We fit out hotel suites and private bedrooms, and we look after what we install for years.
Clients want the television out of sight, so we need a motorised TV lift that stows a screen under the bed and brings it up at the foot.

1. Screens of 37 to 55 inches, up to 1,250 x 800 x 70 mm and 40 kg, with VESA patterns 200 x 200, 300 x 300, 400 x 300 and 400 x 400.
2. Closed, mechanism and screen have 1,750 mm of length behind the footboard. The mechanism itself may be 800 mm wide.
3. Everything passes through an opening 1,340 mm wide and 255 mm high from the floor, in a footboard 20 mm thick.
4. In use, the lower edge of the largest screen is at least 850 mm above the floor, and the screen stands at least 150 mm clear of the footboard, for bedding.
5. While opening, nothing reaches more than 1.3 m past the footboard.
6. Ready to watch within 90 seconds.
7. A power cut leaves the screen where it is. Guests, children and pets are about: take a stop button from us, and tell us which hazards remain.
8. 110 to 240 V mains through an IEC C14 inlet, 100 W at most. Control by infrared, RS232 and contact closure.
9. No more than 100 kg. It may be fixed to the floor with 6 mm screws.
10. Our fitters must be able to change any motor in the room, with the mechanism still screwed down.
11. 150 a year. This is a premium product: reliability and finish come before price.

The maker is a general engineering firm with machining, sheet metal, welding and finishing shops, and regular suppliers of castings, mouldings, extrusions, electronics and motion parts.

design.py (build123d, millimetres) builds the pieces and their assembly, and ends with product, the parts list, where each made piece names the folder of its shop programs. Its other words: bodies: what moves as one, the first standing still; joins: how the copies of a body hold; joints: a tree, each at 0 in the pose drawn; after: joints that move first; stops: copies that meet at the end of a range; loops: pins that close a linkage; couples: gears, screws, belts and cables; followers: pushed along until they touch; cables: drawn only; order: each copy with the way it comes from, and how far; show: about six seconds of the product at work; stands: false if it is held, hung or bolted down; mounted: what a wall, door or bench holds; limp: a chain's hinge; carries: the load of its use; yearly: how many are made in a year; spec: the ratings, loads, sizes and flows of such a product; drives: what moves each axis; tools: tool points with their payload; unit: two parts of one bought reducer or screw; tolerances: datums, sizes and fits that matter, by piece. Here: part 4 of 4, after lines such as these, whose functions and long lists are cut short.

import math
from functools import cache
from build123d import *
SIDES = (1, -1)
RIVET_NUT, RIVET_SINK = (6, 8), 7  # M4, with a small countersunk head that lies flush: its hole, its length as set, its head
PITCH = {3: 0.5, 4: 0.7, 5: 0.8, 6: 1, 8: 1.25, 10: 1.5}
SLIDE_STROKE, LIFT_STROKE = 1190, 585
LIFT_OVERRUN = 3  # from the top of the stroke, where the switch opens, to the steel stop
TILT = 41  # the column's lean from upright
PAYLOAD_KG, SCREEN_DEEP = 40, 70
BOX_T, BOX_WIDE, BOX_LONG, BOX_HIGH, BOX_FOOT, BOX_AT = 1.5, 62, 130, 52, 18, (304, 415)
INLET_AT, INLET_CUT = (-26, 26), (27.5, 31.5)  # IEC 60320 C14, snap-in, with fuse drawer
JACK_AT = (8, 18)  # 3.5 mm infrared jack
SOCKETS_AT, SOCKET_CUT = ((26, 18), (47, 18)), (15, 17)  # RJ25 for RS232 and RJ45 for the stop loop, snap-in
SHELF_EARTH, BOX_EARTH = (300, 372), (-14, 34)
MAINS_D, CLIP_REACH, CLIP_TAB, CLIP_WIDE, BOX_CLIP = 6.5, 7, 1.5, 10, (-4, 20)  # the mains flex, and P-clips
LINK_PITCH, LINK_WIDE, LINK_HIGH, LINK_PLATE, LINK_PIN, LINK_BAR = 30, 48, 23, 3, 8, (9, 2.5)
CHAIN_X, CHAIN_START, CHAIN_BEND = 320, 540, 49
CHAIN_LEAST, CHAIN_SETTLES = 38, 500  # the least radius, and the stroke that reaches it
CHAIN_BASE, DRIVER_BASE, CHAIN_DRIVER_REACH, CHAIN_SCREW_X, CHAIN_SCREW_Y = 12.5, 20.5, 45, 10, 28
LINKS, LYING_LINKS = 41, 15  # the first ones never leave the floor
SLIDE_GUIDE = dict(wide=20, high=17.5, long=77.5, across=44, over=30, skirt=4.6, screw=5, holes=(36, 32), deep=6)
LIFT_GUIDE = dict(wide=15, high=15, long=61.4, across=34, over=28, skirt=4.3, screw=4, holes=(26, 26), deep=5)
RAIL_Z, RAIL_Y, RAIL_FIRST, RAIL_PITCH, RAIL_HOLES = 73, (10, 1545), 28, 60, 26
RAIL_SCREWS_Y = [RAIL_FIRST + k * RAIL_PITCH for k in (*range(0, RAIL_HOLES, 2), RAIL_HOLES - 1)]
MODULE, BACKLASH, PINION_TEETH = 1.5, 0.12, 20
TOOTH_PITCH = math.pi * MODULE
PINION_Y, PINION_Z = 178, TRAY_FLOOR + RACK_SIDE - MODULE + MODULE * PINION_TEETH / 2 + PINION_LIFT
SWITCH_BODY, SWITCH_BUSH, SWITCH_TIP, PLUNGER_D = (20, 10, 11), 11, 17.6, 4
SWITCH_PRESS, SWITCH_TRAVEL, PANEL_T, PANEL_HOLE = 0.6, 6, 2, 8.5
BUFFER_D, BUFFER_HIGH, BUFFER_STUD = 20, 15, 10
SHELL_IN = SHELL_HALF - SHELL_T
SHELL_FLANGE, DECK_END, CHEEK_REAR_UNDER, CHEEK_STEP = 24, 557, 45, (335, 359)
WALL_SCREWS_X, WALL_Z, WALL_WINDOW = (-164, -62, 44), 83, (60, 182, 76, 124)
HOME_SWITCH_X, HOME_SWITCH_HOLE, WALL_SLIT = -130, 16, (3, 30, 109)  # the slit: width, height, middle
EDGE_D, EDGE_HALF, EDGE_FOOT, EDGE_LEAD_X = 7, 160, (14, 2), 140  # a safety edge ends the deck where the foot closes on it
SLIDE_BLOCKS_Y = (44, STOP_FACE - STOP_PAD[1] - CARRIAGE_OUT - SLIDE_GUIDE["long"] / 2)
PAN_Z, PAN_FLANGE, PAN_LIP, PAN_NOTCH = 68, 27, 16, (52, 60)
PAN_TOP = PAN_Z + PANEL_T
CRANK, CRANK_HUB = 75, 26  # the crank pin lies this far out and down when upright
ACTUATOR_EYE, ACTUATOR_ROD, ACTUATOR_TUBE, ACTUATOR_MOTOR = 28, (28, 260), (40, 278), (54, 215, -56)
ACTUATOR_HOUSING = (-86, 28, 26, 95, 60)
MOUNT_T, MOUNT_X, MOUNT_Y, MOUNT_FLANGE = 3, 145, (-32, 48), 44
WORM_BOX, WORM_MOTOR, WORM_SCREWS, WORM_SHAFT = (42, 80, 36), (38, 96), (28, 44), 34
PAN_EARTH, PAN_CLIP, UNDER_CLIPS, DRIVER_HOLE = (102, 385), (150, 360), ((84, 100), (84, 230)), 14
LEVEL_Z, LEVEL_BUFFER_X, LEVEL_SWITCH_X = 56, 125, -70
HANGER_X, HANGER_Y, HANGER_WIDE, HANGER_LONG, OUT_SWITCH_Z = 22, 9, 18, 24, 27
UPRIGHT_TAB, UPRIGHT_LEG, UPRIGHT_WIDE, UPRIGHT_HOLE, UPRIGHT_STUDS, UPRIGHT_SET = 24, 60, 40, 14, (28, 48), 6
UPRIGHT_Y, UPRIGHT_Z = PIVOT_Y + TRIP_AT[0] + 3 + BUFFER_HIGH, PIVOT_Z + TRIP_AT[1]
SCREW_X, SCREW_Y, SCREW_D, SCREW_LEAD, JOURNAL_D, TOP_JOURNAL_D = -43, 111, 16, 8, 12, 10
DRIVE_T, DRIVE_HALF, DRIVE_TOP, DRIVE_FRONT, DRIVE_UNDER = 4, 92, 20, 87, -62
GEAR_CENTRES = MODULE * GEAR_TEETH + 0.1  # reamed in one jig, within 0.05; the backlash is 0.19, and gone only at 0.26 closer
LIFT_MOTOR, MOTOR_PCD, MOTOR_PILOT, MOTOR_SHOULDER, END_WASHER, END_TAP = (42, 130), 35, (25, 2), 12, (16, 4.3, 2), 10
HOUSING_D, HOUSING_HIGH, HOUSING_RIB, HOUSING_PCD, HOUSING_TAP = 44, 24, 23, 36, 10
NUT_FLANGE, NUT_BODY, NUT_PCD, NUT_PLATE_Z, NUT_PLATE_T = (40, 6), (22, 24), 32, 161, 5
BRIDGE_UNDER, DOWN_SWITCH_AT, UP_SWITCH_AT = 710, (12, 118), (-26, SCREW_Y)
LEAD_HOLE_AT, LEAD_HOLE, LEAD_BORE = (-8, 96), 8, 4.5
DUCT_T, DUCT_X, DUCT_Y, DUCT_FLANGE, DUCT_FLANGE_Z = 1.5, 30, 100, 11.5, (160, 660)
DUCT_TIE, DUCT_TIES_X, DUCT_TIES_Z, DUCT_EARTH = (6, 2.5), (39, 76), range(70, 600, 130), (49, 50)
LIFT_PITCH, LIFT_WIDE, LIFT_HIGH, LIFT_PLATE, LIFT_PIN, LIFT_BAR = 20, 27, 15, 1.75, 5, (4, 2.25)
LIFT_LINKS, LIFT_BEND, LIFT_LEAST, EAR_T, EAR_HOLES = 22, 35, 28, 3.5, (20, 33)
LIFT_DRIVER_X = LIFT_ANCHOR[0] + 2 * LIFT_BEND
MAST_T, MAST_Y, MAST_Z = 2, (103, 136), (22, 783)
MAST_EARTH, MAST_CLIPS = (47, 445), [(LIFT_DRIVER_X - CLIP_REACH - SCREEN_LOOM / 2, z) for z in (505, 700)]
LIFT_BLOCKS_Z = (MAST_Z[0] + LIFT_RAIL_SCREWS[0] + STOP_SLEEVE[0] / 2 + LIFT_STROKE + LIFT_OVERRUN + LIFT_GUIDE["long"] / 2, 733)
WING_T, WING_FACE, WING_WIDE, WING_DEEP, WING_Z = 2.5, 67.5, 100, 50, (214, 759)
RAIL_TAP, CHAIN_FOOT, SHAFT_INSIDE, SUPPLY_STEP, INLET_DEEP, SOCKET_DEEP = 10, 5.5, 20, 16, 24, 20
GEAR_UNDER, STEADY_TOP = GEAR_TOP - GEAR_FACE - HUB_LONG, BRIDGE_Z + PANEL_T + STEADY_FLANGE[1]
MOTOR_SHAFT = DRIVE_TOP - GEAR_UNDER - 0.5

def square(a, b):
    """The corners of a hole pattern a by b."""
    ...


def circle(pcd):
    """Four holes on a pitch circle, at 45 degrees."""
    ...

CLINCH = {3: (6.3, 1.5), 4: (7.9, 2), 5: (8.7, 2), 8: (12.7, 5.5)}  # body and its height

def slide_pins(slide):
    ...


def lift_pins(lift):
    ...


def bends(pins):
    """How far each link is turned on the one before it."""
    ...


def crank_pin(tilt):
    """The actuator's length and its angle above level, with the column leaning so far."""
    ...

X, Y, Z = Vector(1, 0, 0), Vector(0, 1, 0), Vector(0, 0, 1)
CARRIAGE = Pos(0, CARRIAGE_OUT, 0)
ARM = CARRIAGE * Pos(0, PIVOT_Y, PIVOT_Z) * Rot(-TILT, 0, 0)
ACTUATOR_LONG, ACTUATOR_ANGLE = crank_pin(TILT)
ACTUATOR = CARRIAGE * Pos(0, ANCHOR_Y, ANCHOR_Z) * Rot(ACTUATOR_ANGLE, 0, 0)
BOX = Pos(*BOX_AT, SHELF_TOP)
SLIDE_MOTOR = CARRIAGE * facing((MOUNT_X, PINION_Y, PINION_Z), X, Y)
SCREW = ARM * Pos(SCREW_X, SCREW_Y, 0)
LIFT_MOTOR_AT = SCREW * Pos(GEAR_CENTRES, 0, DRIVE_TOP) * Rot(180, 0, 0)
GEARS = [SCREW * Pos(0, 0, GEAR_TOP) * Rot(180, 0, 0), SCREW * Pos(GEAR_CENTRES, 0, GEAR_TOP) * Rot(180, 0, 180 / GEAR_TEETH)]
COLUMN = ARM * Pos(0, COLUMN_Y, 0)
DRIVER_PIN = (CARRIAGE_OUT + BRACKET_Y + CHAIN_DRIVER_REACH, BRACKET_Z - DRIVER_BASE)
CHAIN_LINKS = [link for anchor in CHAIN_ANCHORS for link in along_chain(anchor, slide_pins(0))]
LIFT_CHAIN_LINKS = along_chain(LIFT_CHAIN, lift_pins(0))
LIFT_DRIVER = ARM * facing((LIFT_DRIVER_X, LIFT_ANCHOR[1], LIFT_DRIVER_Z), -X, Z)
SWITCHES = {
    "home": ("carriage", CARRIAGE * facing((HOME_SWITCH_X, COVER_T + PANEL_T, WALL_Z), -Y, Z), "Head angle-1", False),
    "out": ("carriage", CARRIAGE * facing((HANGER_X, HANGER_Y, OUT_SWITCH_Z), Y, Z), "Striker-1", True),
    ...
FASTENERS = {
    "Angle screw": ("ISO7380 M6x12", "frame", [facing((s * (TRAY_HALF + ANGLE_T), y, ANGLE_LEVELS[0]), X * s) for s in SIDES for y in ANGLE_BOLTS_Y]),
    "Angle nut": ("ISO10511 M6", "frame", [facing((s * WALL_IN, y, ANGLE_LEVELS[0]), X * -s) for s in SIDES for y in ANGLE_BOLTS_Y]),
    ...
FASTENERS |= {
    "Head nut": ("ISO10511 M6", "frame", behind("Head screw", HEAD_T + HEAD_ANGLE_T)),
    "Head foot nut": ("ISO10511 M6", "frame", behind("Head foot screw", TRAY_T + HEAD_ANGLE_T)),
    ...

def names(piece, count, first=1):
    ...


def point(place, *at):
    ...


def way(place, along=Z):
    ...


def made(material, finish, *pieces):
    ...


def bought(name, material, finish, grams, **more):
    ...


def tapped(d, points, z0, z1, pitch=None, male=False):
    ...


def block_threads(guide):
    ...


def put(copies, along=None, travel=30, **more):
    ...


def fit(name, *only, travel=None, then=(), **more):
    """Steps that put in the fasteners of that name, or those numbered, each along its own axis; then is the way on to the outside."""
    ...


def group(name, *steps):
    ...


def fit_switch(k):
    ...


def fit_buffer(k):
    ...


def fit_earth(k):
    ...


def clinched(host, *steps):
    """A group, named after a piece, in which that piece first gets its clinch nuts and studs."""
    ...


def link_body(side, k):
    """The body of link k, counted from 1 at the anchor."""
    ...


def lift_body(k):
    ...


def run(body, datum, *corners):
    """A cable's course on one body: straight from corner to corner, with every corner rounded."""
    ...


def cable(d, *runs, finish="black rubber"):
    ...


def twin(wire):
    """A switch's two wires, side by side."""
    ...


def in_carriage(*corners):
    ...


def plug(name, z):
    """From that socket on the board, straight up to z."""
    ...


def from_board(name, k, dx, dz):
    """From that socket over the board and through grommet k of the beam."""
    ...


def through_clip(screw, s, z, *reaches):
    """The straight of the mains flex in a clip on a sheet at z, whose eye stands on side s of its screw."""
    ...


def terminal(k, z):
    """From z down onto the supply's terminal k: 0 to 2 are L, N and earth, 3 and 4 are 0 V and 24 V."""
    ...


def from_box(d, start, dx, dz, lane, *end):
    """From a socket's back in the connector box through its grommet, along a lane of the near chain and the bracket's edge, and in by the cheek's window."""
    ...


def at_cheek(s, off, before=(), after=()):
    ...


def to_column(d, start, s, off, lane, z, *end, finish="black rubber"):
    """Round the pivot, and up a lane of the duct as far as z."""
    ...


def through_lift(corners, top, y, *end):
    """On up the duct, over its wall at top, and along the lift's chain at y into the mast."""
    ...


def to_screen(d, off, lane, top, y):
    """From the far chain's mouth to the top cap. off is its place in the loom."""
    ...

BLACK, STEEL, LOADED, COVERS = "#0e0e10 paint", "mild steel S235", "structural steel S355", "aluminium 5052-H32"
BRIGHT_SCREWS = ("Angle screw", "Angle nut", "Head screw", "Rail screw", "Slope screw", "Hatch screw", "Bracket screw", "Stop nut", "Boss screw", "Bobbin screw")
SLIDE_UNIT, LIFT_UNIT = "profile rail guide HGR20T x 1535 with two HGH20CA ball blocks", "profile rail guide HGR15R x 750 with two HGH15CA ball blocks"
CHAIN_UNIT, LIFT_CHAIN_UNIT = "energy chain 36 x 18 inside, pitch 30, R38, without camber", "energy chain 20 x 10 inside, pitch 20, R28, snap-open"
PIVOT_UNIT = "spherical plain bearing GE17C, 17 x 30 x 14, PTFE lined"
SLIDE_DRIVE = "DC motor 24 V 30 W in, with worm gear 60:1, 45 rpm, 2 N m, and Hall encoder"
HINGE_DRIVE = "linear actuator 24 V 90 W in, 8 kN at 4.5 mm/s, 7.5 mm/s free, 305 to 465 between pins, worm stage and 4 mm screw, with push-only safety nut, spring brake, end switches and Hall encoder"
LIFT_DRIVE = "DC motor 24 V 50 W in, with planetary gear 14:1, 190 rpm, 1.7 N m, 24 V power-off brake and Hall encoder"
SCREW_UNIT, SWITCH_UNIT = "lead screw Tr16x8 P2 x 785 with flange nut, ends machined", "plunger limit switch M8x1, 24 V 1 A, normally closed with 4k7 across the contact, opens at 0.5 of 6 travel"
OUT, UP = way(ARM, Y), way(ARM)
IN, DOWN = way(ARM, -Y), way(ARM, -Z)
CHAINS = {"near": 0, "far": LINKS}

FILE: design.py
BENDS, LIFT_BENDS = bends(slide_pins(0)), bends(lift_pins(0))
LINK_BEND, LIFT_LINK_BEND = (math.degrees(2 * math.asin(pitch / 2 / r)) for pitch, r in ((LINK_PITCH, CHAIN_LEAST), (LIFT_PITCH, LIFT_LEAST)))
BLOCK_SCREWS_UNDER = [k for k, place in enumerate(FASTENERS["Slide block screw"][2], 1) if place.position.Z < PAN_Z]
BLOCK_SCREWS_OVER = [[k for k in range(1, 17) if k not in BLOCK_SCREWS_UNDER and (k - 1) // 4 % 2 == block] for block in (0, 1)]
EARTH, LEAD, DUCT_LANE = "#7fae2c plastic", 1.2, DUCT_Y - DUCT_T - 5
MOVING_LINKS, HANGING_LINKS = range(LYING_LINKS + 1, LINKS + 1), range(1, LIFT_LINKS + 1)
NEAR_ANGLES, FAR_ANGLES = ("End angle right-1", "Middle angle-1", "End angle left-2"), ("End angle left-1", "Middle angle-2", "End angle right-2")

# The piece that each clinch fastener or rivet nut is set in
SET_IN = {
    "Tab stud": ["Head plate-1"] * 2,
    "Shelf stud": [angle for side in (NEAR_ANGLES, FAR_ANGLES) for angle in (side[0], *side)],
    "Stop stud": ["End stop-1"] * 2 + ["End stop-2"] * 2,
    "Earth stud": ["Chain shelf-1", "Carriage pan-1", "Cable duct-1", "Connector box-1", "Mast-1"],
    "Loom stud": ["Carriage shell-1"] * 2 + ["Carriage pan-1"] * 2 + ["Mast-1"] * 2,
    "Lift driver stud": ["Mast-1"] * 2,
    "Box nut": ["Chain shelf-1"] * 4,
    "Anchor nut": ["Chain shelf-1"] * 2 + ["Chain shelf-2"] * 2,
    "Clip nut": ["Chain shelf-1", "Carriage pan-1"],
    **{name: [host] * len(FASTENERS[name][2]) for name, host in (
        ("Upright stud", "Carriage shell-1"), ("Hatch nut", "Carriage shell-1"), ("Bracket nut", "Carriage shell-1"), ("Standoff", "Carriage pan-1"), ("Wall nut", "Carriage pan-1"),
        ("Supply nut", "Carriage pan-1"), ("Slope nut", "Anchor beam-1"), ("Mount nut", "Motor mount-1"), ("Drive nut", "Drive bracket-1"))},
    "Rivet nut": ["Post-1" if place.position.X > 0 else "Post-2" for place in FASTENERS["Rivet nut"][2]],
}

BODIES = {
    "frame": [],
    "carriage": ["Carriage shell-1", "Carriage pan-1", "Anchor beam-1", *names("Anchor lug", 2), *names("Stop lug", 2), "Sloped cover-1", "Hatch-1", *names("Chain bracket", 2), *names("Chain driver", 2),
                 *names("Slide block", 4), *names("Slide shim", 4), "Safety edge-1", "Cable clip-2", "Motor clip-1", *names("Motor clip", 2, 3), "Screen clip-1",
                 "Motor mount-1", "Mount shim-1", "Slide motor-1", "Switch hanger-1", *names("Upright bracket", 2), *names("Limit switch", 4), *names("Buffer", 4),
                 *names("Beam grommet", 4), "Power supply-1", "Control board-1", "Clevis pin-1", *names("Bearing block", 2), *names("Pivot outer ring", 2), *names("Pivot boss", 2)],
    "column": ["Pivot shaft-1", "Foot plate-1", *names("Foot side", 2), "Torque tube-1", *names("Crank", 2), "Clevis pin-2", *names("Post", 2), "Drive bracket-1", "Bearing housing-1",
               *names("Bearing outer ring", 2), "Lift motor-1", "Bridge-1", "Steady bush-1", "Lead grommet-1", *names("Limit switch", 2, 5), *names("Buffer", 2, 5), *names("Lift block", 4),
               *names("Lift shim", 6), *names("Pivot inner ring", 2), "Cable duct-1", "Lift anchor-1", "Motor clip-2", "Screen clip-2", *names("Clip spacer", 2),
               "Column front-1", "Column rear-1", "Collar-1", *names("Collar spacer", 2), *names("Stop dog", 2), *names("Dog washer", 2)],
    "sleeve": ["Mast-1", "Nut plate-1", "Mast crown-1", "Lead nut-1", *names("Lift rail", 2), *names("Stop spacer", 2), "Yoke-1", *names("Side strip", 2), "Sleeve front-1", "Sleeve rear-1",
               *names("Glide pad", 4), "Top cap-1", "Cap grommet-1", "Lift driver-1", *names("Screen clip", 2, 3),
               *names("Bobbin", 4), *names("Bobbin cap", 4), *names("Lock spacer", 2), "Screen bracket right-1", "Screen bracket left-1"],
    "pinion": ["Slide motor shaft-1", "Pinion-1"],
    "actuator": ["Actuator-1"],
    "actuator rod": ["Actuator rod-1"],
    "lead screw": ["Lead screw-1", *names("Bearing inner ring", 2), *names("Gear spacer", 2), "Lift gear-1", "Gear key-1"],
    "lift motor": ["Lift motor shaft-1", "Lift gear-2", "Gear key-2", "Gear end washer-1"],
    **{f"{name} switch": [f"Switch plunger-{k}"] for k, name in enumerate(SWITCHES, 1)},
    **{link_body(side, k): [f"Chain link-{first + k}"] for side, first in CHAINS.items() for k in MOVING_LINKS},
    **{lift_body(k): [f"Lift link-{k}"] for k in HANGING_LINKS},
}
for name, (_, carried_by, places) in FASTENERS.items():
    for copy, body in zip(names(name, len(places)), [carried_by] * len(places) if isinstance(carried_by, str) else carried_by):
        BODIES[body].append(copy)


def roll(joint, start, end, seconds, steps):
    pins, links = {"slide": (slide_pins, [(link_body(side, k), k - 1) for side in CHAINS for k in MOVING_LINKS]), "lift": (lift_pins, [(lift_body(k), k - 1) for k in HANGING_LINKS])}[joint]
    moves, drawn, before = [], bends(pins(0)), bends(pins(start))
    for at in (start + (end - start) * k / steps for k in range(1, steps + 1)):
        now = bends(pins(at))
        turned = {link: round(now[k] - drawn[k], 3) for link, k in links if abs(now[k] - before[k]) > 1e-4}
        moves.append({"move": {joint: at, **turned}, "seconds": seconds / steps, "steady": True})
        before = now
    return moves


product = {
    "name": "Under-bed TV lift",
    "yearly": 150,
    "pieces": {
        **made(STEEL, BLACK, "Tray", "Head plate", "Head angle", "End angle right", "End angle left", "Middle angle", "Chain shelf", "Chain guide", "Striker", "Striker plate",
               "Motor mount", "Switch hanger", "Bridge", "Cable duct", "Nut plate", "Screen bracket right", "Screen bracket left"),
        **made(LOADED, BLACK, "End stop", "Carriage shell", "Carriage pan", "Anchor beam", "Anchor lug", "Stop lug", "Chain bracket", "Upright bracket",
               "Foot plate", "Foot side", "Torque tube", "Crank", "Post", "Drive bracket", "Mast", "Mast crown", "Yoke", "Side strip"),
        **made("galvanised steel DX51D", "zinc steel", "Mount shim", "Slide shim", "Lift shim"),
        **made("steel DC01", BLACK, "Connector box"),
        **made(COVERS, BLACK, "Sloped cover", "Hatch", "Column front", "Column rear", "Collar", "Sleeve front", "Sleeve rear", "Top cap"),
        **made("aluminium 6061-T6", "aluminium", "Bearing block", "Bearing housing"),
        **made("steel C45", "blackened steel", "Pinion", "Lift gear", "Pivot shaft"),
        **made("steel C45", "steel", "Rack"),
        **made("steel C45", "zinc steel", "Clevis pin"),
        **made("free-cutting steel 11SMnPb30", "zinc steel", "Pivot boss", "Bobbin", "Bobbin cap", "Gear spacer", "Stop dog"),
        **made("acetal (POM)", "white plastic", "Steady bush"),
        **made("FR4", "green plastic", "Control board"),
        "Slide rail": bought(SLIDE_UNIT, "bearing steel 100Cr6", "steel", 3395, threads=tapped(6, [(0, y) for y in RAIL_SCREWS_Y], 0, RAIL_TAP)),
        "Slide block": bought(SLIDE_UNIT, "bearing steel 100Cr6", "blackened steel", 300, threads=block_threads(SLIDE_GUIDE)),
        "Lift rail": bought(LIFT_UNIT, "bearing steel 100Cr6", "steel", 1090),
        "Lift block": bought(LIFT_UNIT, "bearing steel 100Cr6", "steel", 180, threads=block_threads(LIFT_GUIDE)),
        "Chain link": bought(f"link of {CHAIN_UNIT}", "PA6-GF30", "black plastic", 11),
        "Chain anchor": bought(f"fixed end of {CHAIN_UNIT}", "PA6-GF30", "black plastic", 12),
        "Chain driver": bought(f"moving end of {CHAIN_UNIT}, with captive M4 nuts", "PA6-GF30", "black plastic", 18,
                               threads=tapped(4, [(s * CHAIN_SCREW_X, CHAIN_DRIVER_REACH) for s in SIDES], -DRIVER_BASE, CHAIN_FOOT - DRIVER_BASE)),
        "Lift link": bought(f"link of {LIFT_CHAIN_UNIT}", "PA6-GF30", "black plastic", 2.8),
        "Lift anchor": bought(f"fixed end of {LIFT_CHAIN_UNIT}, with side ear and M4 inserts", "PA6-GF30", "black plastic", 4,
                              threads=[{"male": False, "d": 4, "pitch": PITCH[4], "from": [LIFT_WIDE / 2 + EAR_T, -y, 0], "to": [LIFT_WIDE / 2, -y, 0]} for y in EAR_HOLES]),
        "Lift driver": bought(f"moving end of {LIFT_CHAIN_UNIT}, with side ear", "PA6-GF30", "black plastic", 3.5),
        "Slide motor": bought(SLIDE_DRIVE, "zinc", "dark grey paint", 780, threads=tapped(4, square(*WORM_SCREWS), 0, -8)),
        "Slide motor shaft": bought(SLIDE_DRIVE, "steel C45", "steel", 35),
        "Actuator": bought(HINGE_DRIVE, "aluminium A380", "dark grey paint", 2600),
        "Actuator rod": bought(HINGE_DRIVE, "stainless steel 304", "stainless steel", 550),
        "Lift motor": bought(LIFT_DRIVE, "mild steel S235", "steel", 850, threads=tapped(4, circle(MOTOR_PCD), 0, -8)),
        "Lift motor shaft": bought(LIFT_DRIVE, "steel C45", "steel", 30, threads=tapped(4, [(0, 0)], MOTOR_SHAFT, MOTOR_SHAFT - END_TAP)),
        "Gear key": bought("parallel key DIN 6885 A 3 x 3 x 14", "steel C45", "steel", 1),
        "Gear end washer": bought("shaft end washer 16 x 4.3 x 2", "mild steel S235", "zinc steel", 3),
        "Dog washer": bought("heavy washer DIN 7349 21 x 8.4 x 4", "mild steel S235", "zinc steel", 9),
        "Lead screw": bought(SCREW_UNIT, "steel C45", "steel", 940, threads=tapped(10, [(0, 0)], GEAR_UNDER, GEAR_UNDER - 7, 1, True)),
        "Lead nut": bought(SCREW_UNIT, "phosphor bronze", "bronze", 90, threads=tapped(4, circle(NUT_PCD), 0, NUT_FLANGE[1])),
        "Bearing outer ring": {"bought": "BEARING 6001"},
        "Bearing inner ring": {"bought": "BEARING 6001"},
        "Pivot outer ring": bought(PIVOT_UNIT, "bearing steel 100Cr6", "steel", 19),
        "Pivot inner ring": bought(PIVOT_UNIT, "bearing steel 100Cr6", "chrome", 23),
        "Safety edge": bought("self-adhesive pressure-sensitive safety edge 7 x 320, with 8k2 end resistor", "rubber EPDM", "black rubber", 16),
        "Power supply": bought("closed power supply 110-240 V AC to 24 V 6.5 A, with fuse and terminal cover", "aluminium 5052-H32", "aluminium", 480),
        "Cable clip": bought("nylon P-clip 6.5", "PA6", "black plastic", 1),
        "Motor clip": bought("nylon P-clip 10", "PA6", "black plastic", 1),
        "Screen clip": bought("nylon P-clip 12.5", "PA6", "black plastic", 1),
        "Limit switch": bought(SWITCH_UNIT, "PBT-GF30 V0", "black plastic", 9, threads=tapped(8, [(0, 0)], 0, SWITCH_BUSH, 1, True)),
        "Switch plunger": bought(SWITCH_UNIT, "stainless steel 303", "steel", 2),
        "Buffer": bought("rubber buffer 20 x 15 with M8 x 10 stud", "rubber NR", "black rubber", 14, threads=tapped(8, [(0, 0)], 0, -BUFFER_STUD, male=True)),
        "Stop pad": bought("self-adhesive rubber pad 16 x 11 x 12", "rubber NR", "black rubber", 2.5),
        "Box grommet": bought("grommet 20 x 15 for 1.5 sheet", "rubber EPDM", "black rubber", 2),
        "Beam grommet": bought("grommet 20 x 15 for 3 sheet", "rubber EPDM", "black rubber", 2),
        "Lead grommet": bought("grommet 8 x 4.5 for 2 sheet", "rubber EPDM", "black rubber", 0.3),
        "Cap grommet": bought("oval grommet 52 x 20 for 2 sheet", "rubber EPDM", "black rubber", 2),
        "Mains inlet": bought("IEC C14 mains inlet 250 V 10 A, snap-in, with T3.15A fuse", "PA6 V0", "black plastic", 16),
        "Infrared jack": bought("3.5 mm panel jack", "brass C360", "chrome", 4, threads=tapped(6, [(0, 0)], 0, 5, 0.5, True)),
        "Stop socket": bought("RJ45 panel socket, snap-in", "ABS V0", "black plastic", 5),
        "Link plug": bought("RJ45 link plug with boot", "PC", "light grey plastic", 3),
        "Serial socket": bought("RJ25 panel socket, snap-in", "ABS V0", "black plastic", 5),
        "Collar spacer": bought("spacer 8 x 4.3 x 15", "aluminium 6061-T6", "aluminium", 2),
        "Clip spacer": bought("spacer 8 x 4.3 x 16", "aluminium 6061-T6", "aluminium", 2),
        "Lock spacer": bought("spacer 8 x 4.3 x 20, black anodised", "aluminium 6061-T6", BLACK, 2),
        "Stop spacer": bought("spacer 7 x 4.3 x 9", "mild steel S235", "zinc steel", 1),
        "Glide pad": bought("self-adhesive nylon glide 25 x 25 x 6", "PA6", "black plastic", 4),
        **{name: {"bought": size, "finish": "zinc steel" if name in BRIGHT_SCREWS or body not in ("frame", "carriage", "sleeve") else "blackened steel"} for name, (size, body, _) in FASTENERS.items()},
        "Earth washer": bought("toothed lock washer DIN 6798 A4.3", "spring steel", "zinc steel", 0.2),
        "Drive nut": bought("self-clinching nut M8 for a 10.5 hole", "cold-heading steel C10C", "zinc steel", 4, threads=tapped(8, [(0, 0)], CLINCH[8][1], -0.9)),
        "Rivet nut": bought("blind rivet nut M4 with small countersunk head, for a 6 hole", "cold-heading steel C10C", "zinc steel", 1, threads=tapped(4, [(0, 0)], 0, -RIVET_NUT[1])),
    },
    "bodies": BODIES,
    # The housing is screwed to its bracket on a setting jig, which holds the gears' centres, and the dowel holes are reamed through both
    "tolerances": {"together": [["Bearing housing", "Drive bracket"]]},
    # All welds are MIG fillets, stitched where the sheet is thin
    "joins": [
        *[[a, b, "weld"] for a, b in (("Carriage pan-1", "Carriage shell-1"), ("Anchor beam-1", "Carriage shell-1"), ("Anchor beam-1", "Carriage pan-1"), ("Switch hanger-1", "Carriage pan-1"),
                                      ("Striker plate-1", "Tray-1"), ("Nut plate-1", "Mast-1"), ("Mast crown-1", "Mast-1"), ("Cable duct-1", "Post-1"))],
        *[[f"{piece}-{k}", other, "weld"] for k in (1, 2) for piece, other in (
            ("Anchor lug", "Anchor beam-1"), ("Anchor lug", "Carriage pan-1"), ("Foot side", "Foot plate-1"), ("Foot side", "Torque tube-1"), ("Crank", "Torque tube-1"), ("Post", "Foot plate-1"), ("Side strip", "Yoke-1"),
            ("Stop lug", "Carriage shell-1"))],
        *[[f"Pivot outer ring-{k}", f"Bearing block-{k}", "press"] for k in (1, 2)],
        *[[dowel, "Bearing housing-1", "press"] for dowel in names("Housing dowel", 2)],
        *[[ring, "Bearing housing-1", "press"] for ring in names("Bearing outer ring", 2)],
        *[[ring, "Lead screw-1", "press"] for ring in names("Bearing inner ring", 2)],
        # Clinch fasteners hold by sheet that flows into an undercut, not by interference
        *[[f"{name}-{k}", host, "crimp" if name == "Rivet nut" else "press"] for name, hosts in SET_IN.items() for k, host in enumerate(hosts, 1)],
        *[[part, "Bridge-1", "snap"] for part in ("Steady bush-1", "Lead grommet-1")],
        *[[part, "Connector box-1", "snap"] for part in ("Mains inlet-1", "Stop socket-1", "Serial socket-1", "Box grommet-1")],
        *[[part, "Anchor beam-1", "snap"] for part in names("Beam grommet", 4)],
        ["Link plug-1", "Stop socket-1", "snap"], ["Cap grommet-1", "Top cap-1", "snap"], ["Safety edge-1", "Carriage shell-1", "glue"],
        *[[pad, stop, "glue"] for pad, stop in zip(names("Stop pad", 4), ["End stop-1"] * 2 + ["End stop-2"] * 2)],
        *[[pad, cover, "glue"] for pad, cover in zip(names("Glide pad", 4), ["Sleeve front-1"] * 2 + ["Sleeve rear-1"] * 2)],
        # The links that never lift off snap onto each other's pins, like the others
        *[[f"Chain link-{first + k}", f"Chain link-{first + k - 1}" if k > 1 else f"Chain anchor-{n}", "linked"] for n, first in enumerate(CHAINS.values(), 1) for k in range(1, LYING_LINKS + 1)],
    ],
    # The controller moves one axis at a time: it slides only when level, hinges only when out and closed, and lifts only when upright.
    "joints": [
        {"name": "slide", "type": "slide", "on": "frame", "moves": "carriage", "at": point(CARRIAGE, 0, sum(SLIDE_BLOCKS_Y) / 2, RAIL_Z), "axis": list(Y), "range": [-SLIDE_STROKE, 0], "after": {"hinge": TILT - 90}},
        {"name": "hinge", "type": "hinge", "on": "carriage", "moves": "column", "at": point(ARM, 0, 0, 0), "axis": list(X), "range": [TILT - 90, TILT]},
        {"name": "lift", "type": "slide", "on": "column", "moves": "sleeve", "at": point(COLUMN, 0, 0, sum(LIFT_BLOCKS_Z) / 2), "axis": UP, "range": [0, LIFT_STROKE + LIFT_OVERRUN], "after": {"hinge": TILT}},
        {"name": "pinion", "type": "hinge", "on": "carriage", "moves": "pinion", "at": point(SLIDE_MOTOR, 0, 0, 0), "axis": list(X)},
        {"name": "actuator", "type": "hinge", "on": "carriage", "moves": "actuator", "at": point(ACTUATOR, 0, 0, 0), "axis": list(X), "range": [-0.5, 5]},
        {"name": "actuator rod", "type": "slide", "on": "actuator", "moves": "actuator rod", "at": point(ACTUATOR, 0, ACTUATOR_TUBE[1], 0), "axis": way(ACTUATOR, Y),
         "range": [crank_pin(tilt)[0] - ACTUATOR_LONG for tilt in (90, 0)]},
        {"name": "lead screw", "type": "hinge", "on": "column", "moves": "lead screw", "at": point(SCREW, 0, 0, DRIVE_TOP + HOUSING_HIGH / 2), "axis": UP},
        {"name": "lift motor", "type": "hinge", "on": "column", "moves": "lift motor", "at": point(LIFT_MOTOR_AT, 0, 0, 0), "axis": UP},
        *[{"name": f"{name} switch", "type": "slide", "on": body, "moves": f"{name} switch", "at": point(place, 0, 0, 0), "axis": way(place),
           "range": [SWITCH_PRESS * pressed - SWITCH_TRAVEL, SWITCH_PRESS * pressed]} for name, (body, place, _, pressed) in SWITCHES.items()],
        *[{"name": link_body(side, k), "type": "hinge", "on": link_body(side, k - 1), "moves": link_body(side, k), "at": point(CHAIN_LINKS[first + k - 1], 0, 0, 0), "axis": list(X),
           "range": [-round(BENDS[k - 1], 3) - 0.5, round(LINK_BEND - BENDS[k - 1], 3) + 0.5], "limp": True} for side, first in CHAINS.items() for k in MOVING_LINKS],
        *[{"name": lift_body(k), "type": "hinge", "on": lift_body(k - 1), "moves": lift_body(k), "at": point(link, 0, 0, 0), "axis": way(link, X),
           "range": [-round(bend, 3) - 0.5, round(LIFT_LINK_BEND - bend, 3) + 0.5], "limp": True} for k, link, bend in zip(HANGING_LINKS, LIFT_CHAIN_LINKS, LIFT_BENDS)],
    ],
    "loops": [
        {"between": ["actuator rod", "column"], "at": point(ARM, 0, CRANK, -CRANK), "axis": list(X)},
        *[{"between": [link_body(side, LINKS), "carriage"], "at": [s * CHAIN_X, *DRIVER_PIN], "axis": list(X)} for side, s in zip(CHAINS, SIDES)],
        {"between": [lift_body(LIFT_LINKS), "sleeve"], "at": point(LIFT_DRIVER, 0, 0, 0), "axis": way(LIFT_DRIVER, X)},
    ],
    # Rack, gears, lead screw and pins are greased as they go in.
    "couples": [
        {"follows": "pinion", "drive": "slide", "ratio": -360 / (PINION_TEETH * TOOTH_PITCH), "between": ["Pinion-1", "Rack-1"]},
        {"follows": "lead screw", "drive": "lift", "ratio": -360 / SCREW_LEAD, "between": ["Lead screw-1", "Lead nut-1"], "unit": True},
        {"follows": "lift motor", "drive": "lead screw", "ratio": -1, "between": ["Lift gear-2", "Lift gear-1"]},
    ],
    "followers": [{"joint": f"{name} switch", "between": [f"Switch plunger-{k}", striker], "toward": 1} for k, (name, (_, _, striker, _)) in enumerate(SWITCHES.items(), 1)],
    "stops": [
        {"joint": "slide", "at": 0, "between": ["Slide block-2", "Stop pad-1"]},
        {"joint": "slide", "at": -SLIDE_STROKE, "between": ["Buffer-1", "Head angle-1"]},
        {"joint": "hinge", "at": TILT - 90, "between": ["Foot plate-1", "Buffer-2"]},
        {"joint": "hinge", "at": TILT, "between": ["Trip screw-2", "Buffer-4"]},
        {"joint": "lift", "at": 0, "between": ["Mast crown-1", "Buffer-5"]},
        {"joint": "lift", "at": LIFT_STROKE + LIFT_OVERRUN, "between": ["Lift stop screw-1", "Lift block-1"]},
    ],
    # Slide: 2 N m on a 15 mm radius; seals, chains and starting ask 70 N. Lift: 1.7 N m on an 8 mm lead at 50 %; the load asks 530 N. Their peaks are the bridges' current limits.
    # Hinge: 8 kN on the crank's least arm of 75 mm; the largest screen asks 325 N m when level. The column's weight lies on the actuator at every angle.
    # The actuator only pushes: its nut lets go when the column comes down on something, and the column can then be lifted off by hand.
    "drives": [
        {"joint": "slide", "by": ["Slide motor-1", "Slide motor shaft-1"], "rated": 130, "peak": 260, "speed": 70, "brake": False},
        {"joint": "hinge", "by": ["Actuator-1", "Actuator rod-1"], "rated": 600, "peak": 660, "speed": 4, "brake": True},
        {"joint": "lift", "by": ["Lift motor-1", "Lift motor shaft-1"], "rated": 650, "peak": 1000, "speed": 25, "brake": True},
    ],
    "tools": [{"on": "Screen bracket right-1", "at": point(ARM, 0, WING_FACE - SCREEN_DEEP / 2, sum(WING_Z) / 2), "payload_kg": PAYLOAD_KG}],
    "carries": [{"on": ["Screen bracket right-1", "Screen bracket left-1"], "newtons": round(PAYLOAD_KG * 9.81)}],
    # Rails: mains 110-240 V AC, 1.7 A at most, from the fused inlet to the supply; 24 V, 6.5 A, from the supply to the board; 5 V, 0.1 A, from the board's regulator.
    # Slide motor 1.3 A and lift motor 2.1 A on a bridge chip each, actuator 3.8 A on two relays and a MOSFET, with an amplified shunt: one at a time. The lift's brake has a MOSFET and shares its motor's cable.
    # All stand behind the stop relay and a soft-start MOSFET. The stop loop holds both in, and opens when its plug is drawn; the controller reads the relay's output, and so finds a welded contact.
    # Three Hall encoders (5 V) go to digital inputs. Six limit switches and the safety edge go to analogue ones, where an open lead reads 5 V and bars all motion; a switch reads 2.5 V in position and 0 V out of it.
    # Three cables in the near chain bring infrared, RS232 with contact closure, and the stop loop. The infrared eye, the remote and a stop button or mat, which replaces the link plug, lie outside and are left out.
    # The screen's flex and HDMI lead are laid into the far chain, the duct and the lift's chain with the covers off, and are drawn from the chain's mouth to the cap
    # Box, shelf, carriage, column and mast each have an earth lead; shelf, floor angle and tray, and mast and yoke, meet on bare, masked patches.
    "cables": [
        # Mains, RS232, stop loop and infrared
        from_box(MAINS_D, [(BOX_WIDE / 2 - INLET_DEEP, *INLET_AT), (-14, *INLET_AT), *through_clip(BOX_CLIP, -1, 0, -12, 13), (-5.5, 57, 24)], -3.5, 2, -11,
                 *through_clip(PAN_CLIP, 1, PAN_TOP, -35, 45), (112, 405, 125), *terminal(1, 125)),
        from_box(3.5, [(BOX_WIDE / 2 - SOCKET_DEEP, *SOCKETS_AT[0]), (-4, *SOCKETS_AT[0]), (2, 56, 23.5)], 4, 1.5, 4, *from_board("serial", 3, -3, 2)[::-1]),
        from_box(4, [(BOX_WIDE / 2 - SOCKET_DEEP, *SOCKETS_AT[1]), (-1.5, *SOCKETS_AT[1])], 0.5, -4, -3, *from_board("stop", 3, 2.5, 2)[::-1]),
        from_box(3, [(BOX_WIDE / 2 - SOCKET_DEEP, *JACK_AT), (-3, *JACK_AT), (0.5, 35, 27)], 2.5, 5, 10, *from_board("infrared", 3, 2, -3)[::-1]),
        # 24 V
        cable(6, in_carriage(*from_board("supply", 2, -3.5, -2), *terminal(3.5, 123))),
        # Earth: inlet to box and frame, supply to carriage, carriage to column, and column to mast through the lift's chain
        cable(2.5, run("frame", BOX, (BOX_WIDE / 2 - INLET_DEEP, -34, 34), (-4, -34, 34), (0, -61, 34), (BOX_EARTH[0] + 3.5, -61, BOX_EARTH[1])), finish=EARTH),
        cable(2.5, run("frame", BOX, (BOX_EARTH[0], -61, BOX_EARTH[1] - 3.5), (BOX_EARTH[0], -61, 16), (-24, -43, 2.5), (SHELF_EARTH[0] - BOX_AT[0] - 3.5, SHELF_EARTH[1] - BOX_AT[1], 2.5)), finish=EARTH),
        cable(2.5, in_carriage(*terminal(2, 104)[::-1], (PAN_EARTH[0], 356, 104), (PAN_EARTH[0], 364, PAN_TOP + 2.5), (PAN_EARTH[0], PAN_EARTH[1] - 3.5, PAN_TOP + 2.5)), finish=EARTH),
        to_column(2.5, [(PAN_EARTH[0] + 3.5, PAN_EARTH[1], PAN_TOP + 2.5), (122, PAN_EARTH[1], PAN_TOP + 2.5), (150, 372, 115), (188, 310, 160)], 1, (1.2, 0, -3.2), DUCT_EARTH[0], 34,
                  (DUCT_EARTH[0], DUCT_Y - DUCT_T - 2.5, DUCT_EARTH[1] - 3.5), finish=EARTH),
        cable(2.5, through_lift([(DUCT_EARTH[0], DUCT_Y - DUCT_T - 2.5, DUCT_EARTH[1] + 3.5)], 728, 108.6, (LIFT_DRIVER_X, 108.6, 402), (MAST_EARTH[0], 111, 424),
                                (MAST_EARTH[0], MAST_Y[1] - MAST_T - 2.5, 424), (MAST_EARTH[0], MAST_Y[1] - MAST_T - 2.5, MAST_EARTH[1] - 3.5)), finish=EARTH),
        # The screen's flex and HDMI lead
        to_screen(MAINS_D, -3, 63.5, 744, 121.5),
        to_screen(6, 3.25, 56.5, 736, 114),
        # Slide motor, its encoder and switches
        cable(6, in_carriage(*plug("slide motor", 108), (74, 36, 108), (74, 36, 62), (74, 258, 62), (74, 298, PINION_Z), (MOUNT_X - WORM_MOTOR[0] - 1, 298, PINION_Z))),
        cable(4, in_carriage(*plug("slide hall", 104), (69, 26, 104), (69, 26, 62), (69, 270, 62), (69, 315, PINION_Z), (MOUNT_X - WORM_MOTOR[0] + 2, 315, PINION_Z))),
        *twin(cable(LEAD, in_carriage(*plug("home", 98), (-160, 11, 98), (-160, 11, WALL_Z), (HOME_SWITCH_X - SWITCH_BODY[0] / 2, 11, WALL_Z)))),
        *twin(cable(LEAD, in_carriage(*plug("out", 97), (60, 20, 97), (60, 20, 45), (60, 2, OUT_SWITCH_Z), (HANGER_X + SWITCH_BODY[0] / 2, 2, OUT_SWITCH_Z)))),
        # Actuator, its encoder, the hinge's switches and the safety edge
        cable(6, in_carriage(*from_board("hinge motor", 0, -3, 0)), run("actuator", ACTUATOR, (-153, 60, -4), (-145, 84, -4), (ACTUATOR_HOUSING[0], 84, -4))),
        cable(4, in_carriage(*from_board("hinge hall", 0, 3.5, 0)), run("actuator", ACTUATOR, (-146, 45, 4), (-138, 66, 4), (ACTUATOR_HOUSING[0], 66, 4))),
        *twin(cable(LEAD, in_carriage(*from_board("level", 1, 0, -4), (-120, 185, 90), (-120, 340, 90), (-102, 375, LEVEL_Z), (-102, 421, LEVEL_Z), (LEVEL_SWITCH_X - SWITCH_BODY[0] / 2, 421, LEVEL_Z)))),
        *twin(cable(LEAD, in_carriage(*from_board("upright", 3, -3, -3), (190, 185, 124), (190, 560, 124), (SHELL_IN - UPRIGHT_HOLE, 595, 112), (SHELL_IN - UPRIGHT_HOLE, 595, UPRIGHT_Z - SWITCH_BODY[0] / 2)))),
        *twin(cable(LEAD, in_carriage(*from_board("edge", 2, -4.3, 3.6), *at_cheek(1, (1.2, 0, 3.2)), (EDGE_LEAD_X, 480, 212), (EDGE_LEAD_X, 520, 216.2), (EDGE_LEAD_X, DECK_END - EDGE_FOOT[0], 216.2)))),
        # Lift motor with its brake, its encoder and switches
        to_column(6, from_board("lift motor", 2, 3.5, -2), 1, (-2, 0, 0), 35.5, 110, (SCREW_X + GEAR_CENTRES + 10.5, 94, 110)),
        to_column(4, from_board("lift hall", 2, 0, 4), 1, (3, 0, 0), 42, 145, (SCREW_X + GEAR_CENTRES + 9.6, 97, 145)),
        *twin(to_column(LEAD, from_board("down", 1, -2, 3), -1, (0.2, 0, -4.2), 72.5, 760, (DOWN_SWITCH_AT[0], DUCT_LANE, 760), (DOWN_SWITCH_AT[0], DOWN_SWITCH_AT[1] - SWITCH_BODY[1] / 2, 760))),
        *twin(to_column(LEAD, from_board("up", 1, 2, 3), -1, (0.2, 0, 4.2), 69, 752, (*LEAD_HOLE_AT, 752), (*LEAD_HOLE_AT, 777), (UP_SWITCH_AT[0] + SWITCH_BODY[1] / 2, 105, 777))),
    ],

    # The slide's rails are set on gauge blocks from the tray's floor, and all shims are chosen by measuring.
    "order": [
        group("carriage",
              clinched("Carriage shell-1"), put("@carriage shell-1"), clinched("Carriage pan-1", put("Switch hanger-1", -Z, 20)), put("@carriage pan-1", -Y, 450),
              clinched("Anchor beam-1", put(names("Anchor lug", 2), Y, 60)), put("@anchor beam-1", Z, 160),
              *[put(f"Stop lug-{k}", path=[[-40 * s, 0, 0], [0, 70, 0]]) for k, s in zip((1, 2), SIDES)], *fit_earth(2), put(names("Beam grommet", 4), -Y, 10),
              *[put(names(piece, 2, first), X * s, 40) for piece in ("Slide shim", "Slide block") for first, s in zip((1, 3), SIDES)],
              *fit("Slide block screw", *BLOCK_SCREWS_UNDER, then=[Z * -80]), *fit("Slide block screw", *BLOCK_SCREWS_OVER[0], then=[Z * 140]),
              *fit("Slide block screw", *BLOCK_SCREWS_OVER[1], travel=40, then=[Y * 450]),
              put("Motor clip-1", path=[[-60, 0, 0], [0, 0, 70]]), put("Screen clip-1", path=[[60, 0, 0], [0, 0, 70]]), put(names("Motor clip", 2, 3), -Z, 60),
              *fit("Loom nut", 1, 2, travel=60, then=[Z * 70]), *fit("Loom nut", 3, 4, travel=60),
              group("upright switch", put("Upright bracket-1"), *fit_switch(4)), group("upright buffer", put("Upright bracket-2"), *fit_buffer(4)),
              put("@upright switch", path=[[-40, 0, 0], [0, 120, 0]]), put("@upright buffer", path=[[40, 0, 0], [0, 120, 0]]),
              *[step for k, s in zip((1, 2), SIDES) for step in (
                  group(f"bearing {k}", put(f"Bearing block-{k}"), put([f"Pivot outer ring-{k}", f"Pivot inner ring-{k}"], X * -s, 25)), put(f"@bearing {k}", X * -s, 40))],
              *fit("Bearing block screw"), *fit("Upright nut", travel=30, then=[Y * 120]),
              *[step for k in (1, 2, 3) for step in (*fit_switch(k), *fit_buffer(k))],
              *[step for k in (1, 2) for step in (
                  group(f"level stop {k}", put(f"Level stop screw-{k}"), put(f"Level stop nut-{k}", -Y, 20)), put(f"@level stop {k}", Y, 20), *fit("Level stop nut", k + 2, travel=12))],
              put("Power supply-1", path=[[0, 0, 15], [0, 500, 0]]), *fit("Supply screw"), put("Cable clip-2", Z, 20), *fit("Clip screw", 2), put("Control board-1", Z, 100), *fit("Board screw"),
              put(["Actuator-1", "Actuator rod-1"], Y, 560), put("Clevis pin-1", path=[[62, 0, 0], [0, 560, 0]]), *fit("Pin clip", 1)),
        group("column",
              put("Foot plate-1"), put("Foot side-2", -X),
              group("cranks", put("Torque tube-1"), put("Crank-1", X, 160), put("Crank-2", -X, 160)), put("@cranks", IN, 150), put("Foot side-1", X),
              put(names("Post", 2), UP, 130), clinched("Cable duct-1"), put("@cable duct-1", IN, 40), *fit("Rivet nut"), *fit_earth(3),
              group("lift drive", put("Bearing housing-1"), *fit("Housing dowel"),
                    put(["Bearing outer ring-1", "Bearing inner ring-1"], DOWN, 10), put("Gear spacer-2", UP, 20), put(["Bearing outer ring-2", "Bearing inner ring-2"], UP, 10),
                    clinched("Drive bracket-1"), put("@drive bracket-1", DOWN), *fit("Housing screw"), put(["Lead screw-1", "Lead nut-1"], UP, 70),
                    put(["Lift motor-1", "Lift motor shaft-1"], UP, 35), *fit("Lift motor screw"), put("Gear spacer-1", DOWN, 40),
                    *[put(f"Gear key-{k}", path=[way(place, X * 6), way(place, Z * 40)]) for k, place in enumerate(GEARS, 1)],
                    put("Lift gear-1", DOWN), *fit("Screw nut"), put("Lift gear-2", DOWN), put("Gear end washer-1", DOWN), *fit("Gear end screw")),
              put("@lift drive", path=[way(ARM, Y * -14.5), way(ARM, Z * 110), way(ARM, Y * 100)]), *fit("Drive screw"),
              clinched("Mast-1", put("Nut plate-1", IN, 50), put("Mast crown-1", UP), *fit_earth(5),
                       put(["Lift rail-1", *names("Lift block", 2)], X), put(["Lift rail-2", *names("Lift block", 2, 3)], -X),
                       put("Stop spacer-1", X, 10), put("Stop spacer-2", -X, 10), *fit("Lift stop screw"),
                       *fit("Lift rail screw", aside={block: way(ARM, Z * back) for block, back in zip(names("Lift block", 4), (-70, -60) * 2)}), *fit("Lift rail nut", then=[way(ARM, Y * -40)]),
                       put("Lift driver-1", IN, 50), *fit("Lift driver nut"), put(names("Screen clip", 2, 3), IN, 50), *fit("Loom nut", 5, 6),
                       group("bridge", put("Bridge-1"), put(["Steady bush-1", "Lead grommet-1"], UP, 12), *fit_switch(5), *fit_switch(6), *fit_buffer(5), *fit_buffer(6)), put("@bridge", IN, 60)),
              put("@mast-1", UP, 760), put(names("Lift shim", 4), IN, 60), *fit("Lift block screw", travel=40), put(names("Lift shim", 2, 5), IN, 60), *fit("Bridge screw"),
              *fit("Nut screw", 1, 3, travel=115, then=[way(ARM, Y * 60)]), *fit("Nut screw", 2, 4, then=[way(ARM, Y * -60)]),
              # Each chain comes ready made, and is laid in with its cables
              *[put(f"Lift link-{k}", in_place="opened") for k in HANGING_LINKS[::-1]], put("Lift anchor-1", in_place="opened"), *fit("Lift anchor screw"),
              put("Column front-1", IN, 40), put("Column rear-1", OUT, 40), *fit("Column screw"), put(names("Collar spacer", 2), IN, 20), put("Collar-1", IN, 50), *fit("Collar screw"),
              *fit("Loom screw"), put(names("Clip spacer", 2), DOWN, 20), put(["Motor clip-2", "Screen clip-2"], DOWN, 20), *fit("Loom nut", 7, 8),
              group("yoke", put("Yoke-1"), put("Side strip-1", X), put("Side strip-2", -X)), put("@yoke", UP, 680),
              group("sleeve front", put("Sleeve front-1"), put(names("Glide pad", 2), OUT, 40)), put("@sleeve front", IN, 40),
              group("sleeve rear", put("Sleeve rear-1"), put(names("Glide pad", 2, 3), IN, 40)), put("@sleeve rear", OUT, 40),
              *fit("Sleeve screw"), group("cap", put("Top cap-1"), put("Cap grommet-1", UP, 10)), put("@cap", UP), *fit("Cap screw")),
        put("Tray-1"), put("Striker plate-1", Z, 110), put("Rack-1", Z, 110), *fit("Rack screw"), put("Striker-1", Z, 110), *fit("Striker screw"),
        *[step for s, side in zip(SIDES, (NEAR_ANGLES, FAR_ANGLES)) for angle in side for step in (clinched(angle), put(f"@{angle.lower()}", X * s))], *fit("Angle screw"), *fit("Angle nut"),
        *[put(f"Slide rail-{k}", path=[[-40 * s, 0, 0], [0, 0, 70]]) for k, s in zip((1, 2), SIDES)], *fit("Rail screw"),
        *[step for k, s in zip((1, 2), SIDES) for step in (
            clinched(f"End stop-{k}", put(names("Stop pad", 2, 2 * k - 1), -Y, 90)), put(f"@end stop-{k}", path=[[-40 * s, 0, 0], [0, 0, 70]]))], *fit("Stop nut"),
        put("@carriage", -Y, 1950),
        clinched("Motor mount-1", put(["Slide motor-1", "Slide motor shaft-1"], -X, 40), *fit("Slide motor screw"), put("Pinion-1", X, 30), *fit("Gear set screw")),
        put("@motor mount-1", path=[[-18, 0, 0], [0, -350, 0], [0, 0, 120]]), put("Mount shim-1", path=[[0, -260, 0], [0, 0, 70]]), *fit("Mount screw"),
        put("@column", Y, 250), put("Pivot shaft-1", X, 400), *fit("Shaft set screw"),
        put("Clevis pin-2", path=[[62, 0, 0], way(ARM, Y * -60), [0, 0, -150]]), *fit("Pin clip", 2), *fit("Trip screw", travel=35, then=[way(ARM, Y * -70), Z * -200]),
        *[step for k, s in zip((1, 2), SIDES) for step in (
            put(f"Stop dog-{k}", path=[[0, -45, 0], [-60 * s, 0, 0], [0, 0, -100]]), put(f"Dog washer-{k}", path=[way(ARM, Z * -20), [0, 0, -100]]),
            *fit("Dog screw", k, then=[way(ARM, Z * -20), Z * -100]))],
        put("Pivot boss-1", X), put("Pivot boss-2", -X), *fit("Boss screw"), put("Safety edge-1", path=[[0, 16, 0], [0, 0, 30]]),
        put("Head angle-1", -Y, 40), *fit("Head foot screw"), *fit("Head foot nut", travel=15), clinched("Head plate-1"), put("@head plate-1", -Y, 40), *fit("Head screw"), *fit("Head nut"),
        clinched("Chain shelf-1", *fit_earth(1)), put("@chain shelf-1", Z), clinched("Chain shelf-2"), put("@chain shelf-2", Z), put(names("Chain guide", 2), Z), *fit("Shelf nut"),
        put("Cable clip-1", Z), *fit("Clip screw", 1),
        put("Chain bracket-1", X), put("Chain bracket-2", -X), *fit("Bracket screw"),
        put(names("Chain anchor", 2), Z), *fit("Anchor screw"),
        *[put([f"Chain link-{first + k}" for first in CHAINS.values()], in_place="opened") for k in range(1, LINKS + 1)],
        put(names("Chain driver", 2), in_place="opened"), *fit("Driver screw"),
        clinched("Connector box-1", *fit_earth(4), put(["Mains inlet-1", "Stop socket-1", "Serial socket-1"], X), put("Infrared jack-1", -X, 8), *fit("Jack nut"), put("Box grommet-1", Y, 10)),
        put("@connector box-1", Z, 60), *fit("Box screw"), put("Link plug-1", X),
        put("Sloped cover-1", -Y, 260), *fit("Slope screw"), *fit("Wall screw"), put("Hatch-1", Z), *fit("Hatch screw"),
        *[put(names(piece, 2, first), X * s) for piece in ("Bobbin", "Bobbin cap") for first, s in zip((1, 3), SIDES)], *fit("Bobbin screw"),
        put(["Screen bracket right-1", "Screen bracket left-1"], path=[way(ARM, Z * 10.5), way(ARM, Vector(0, -42, 43))]),
        put(names("Lock spacer", 2), IN, 60), *fit("Lock screw"),
    ],
    "show": [
        {"move": {"hinge": TILT - 90}, "seconds": 0.7}, *roll("slide", 0, -SLIDE_STROKE, 1.4, 70), *roll("slide", -SLIDE_STROKE, 0, 1.4, 70),
        {"move": {"hinge": TILT}, "seconds": 1.2}, *roll("lift", 0, LIFT_STROKE, 1.2, 50), *roll("lift", LIFT_STROKE, 0, 0.8, 50), {"move": {"hinge": 0}, "seconds": 0.5},
    ],
    "stands": False,
    "mounted": [*names("End angle right", 2), *names("End angle left", 2), *names("Middle angle", 2)],
    "spec": {"grams": 80000, "volts": 230, "watts": 100, "size": [695, None, None]},
}
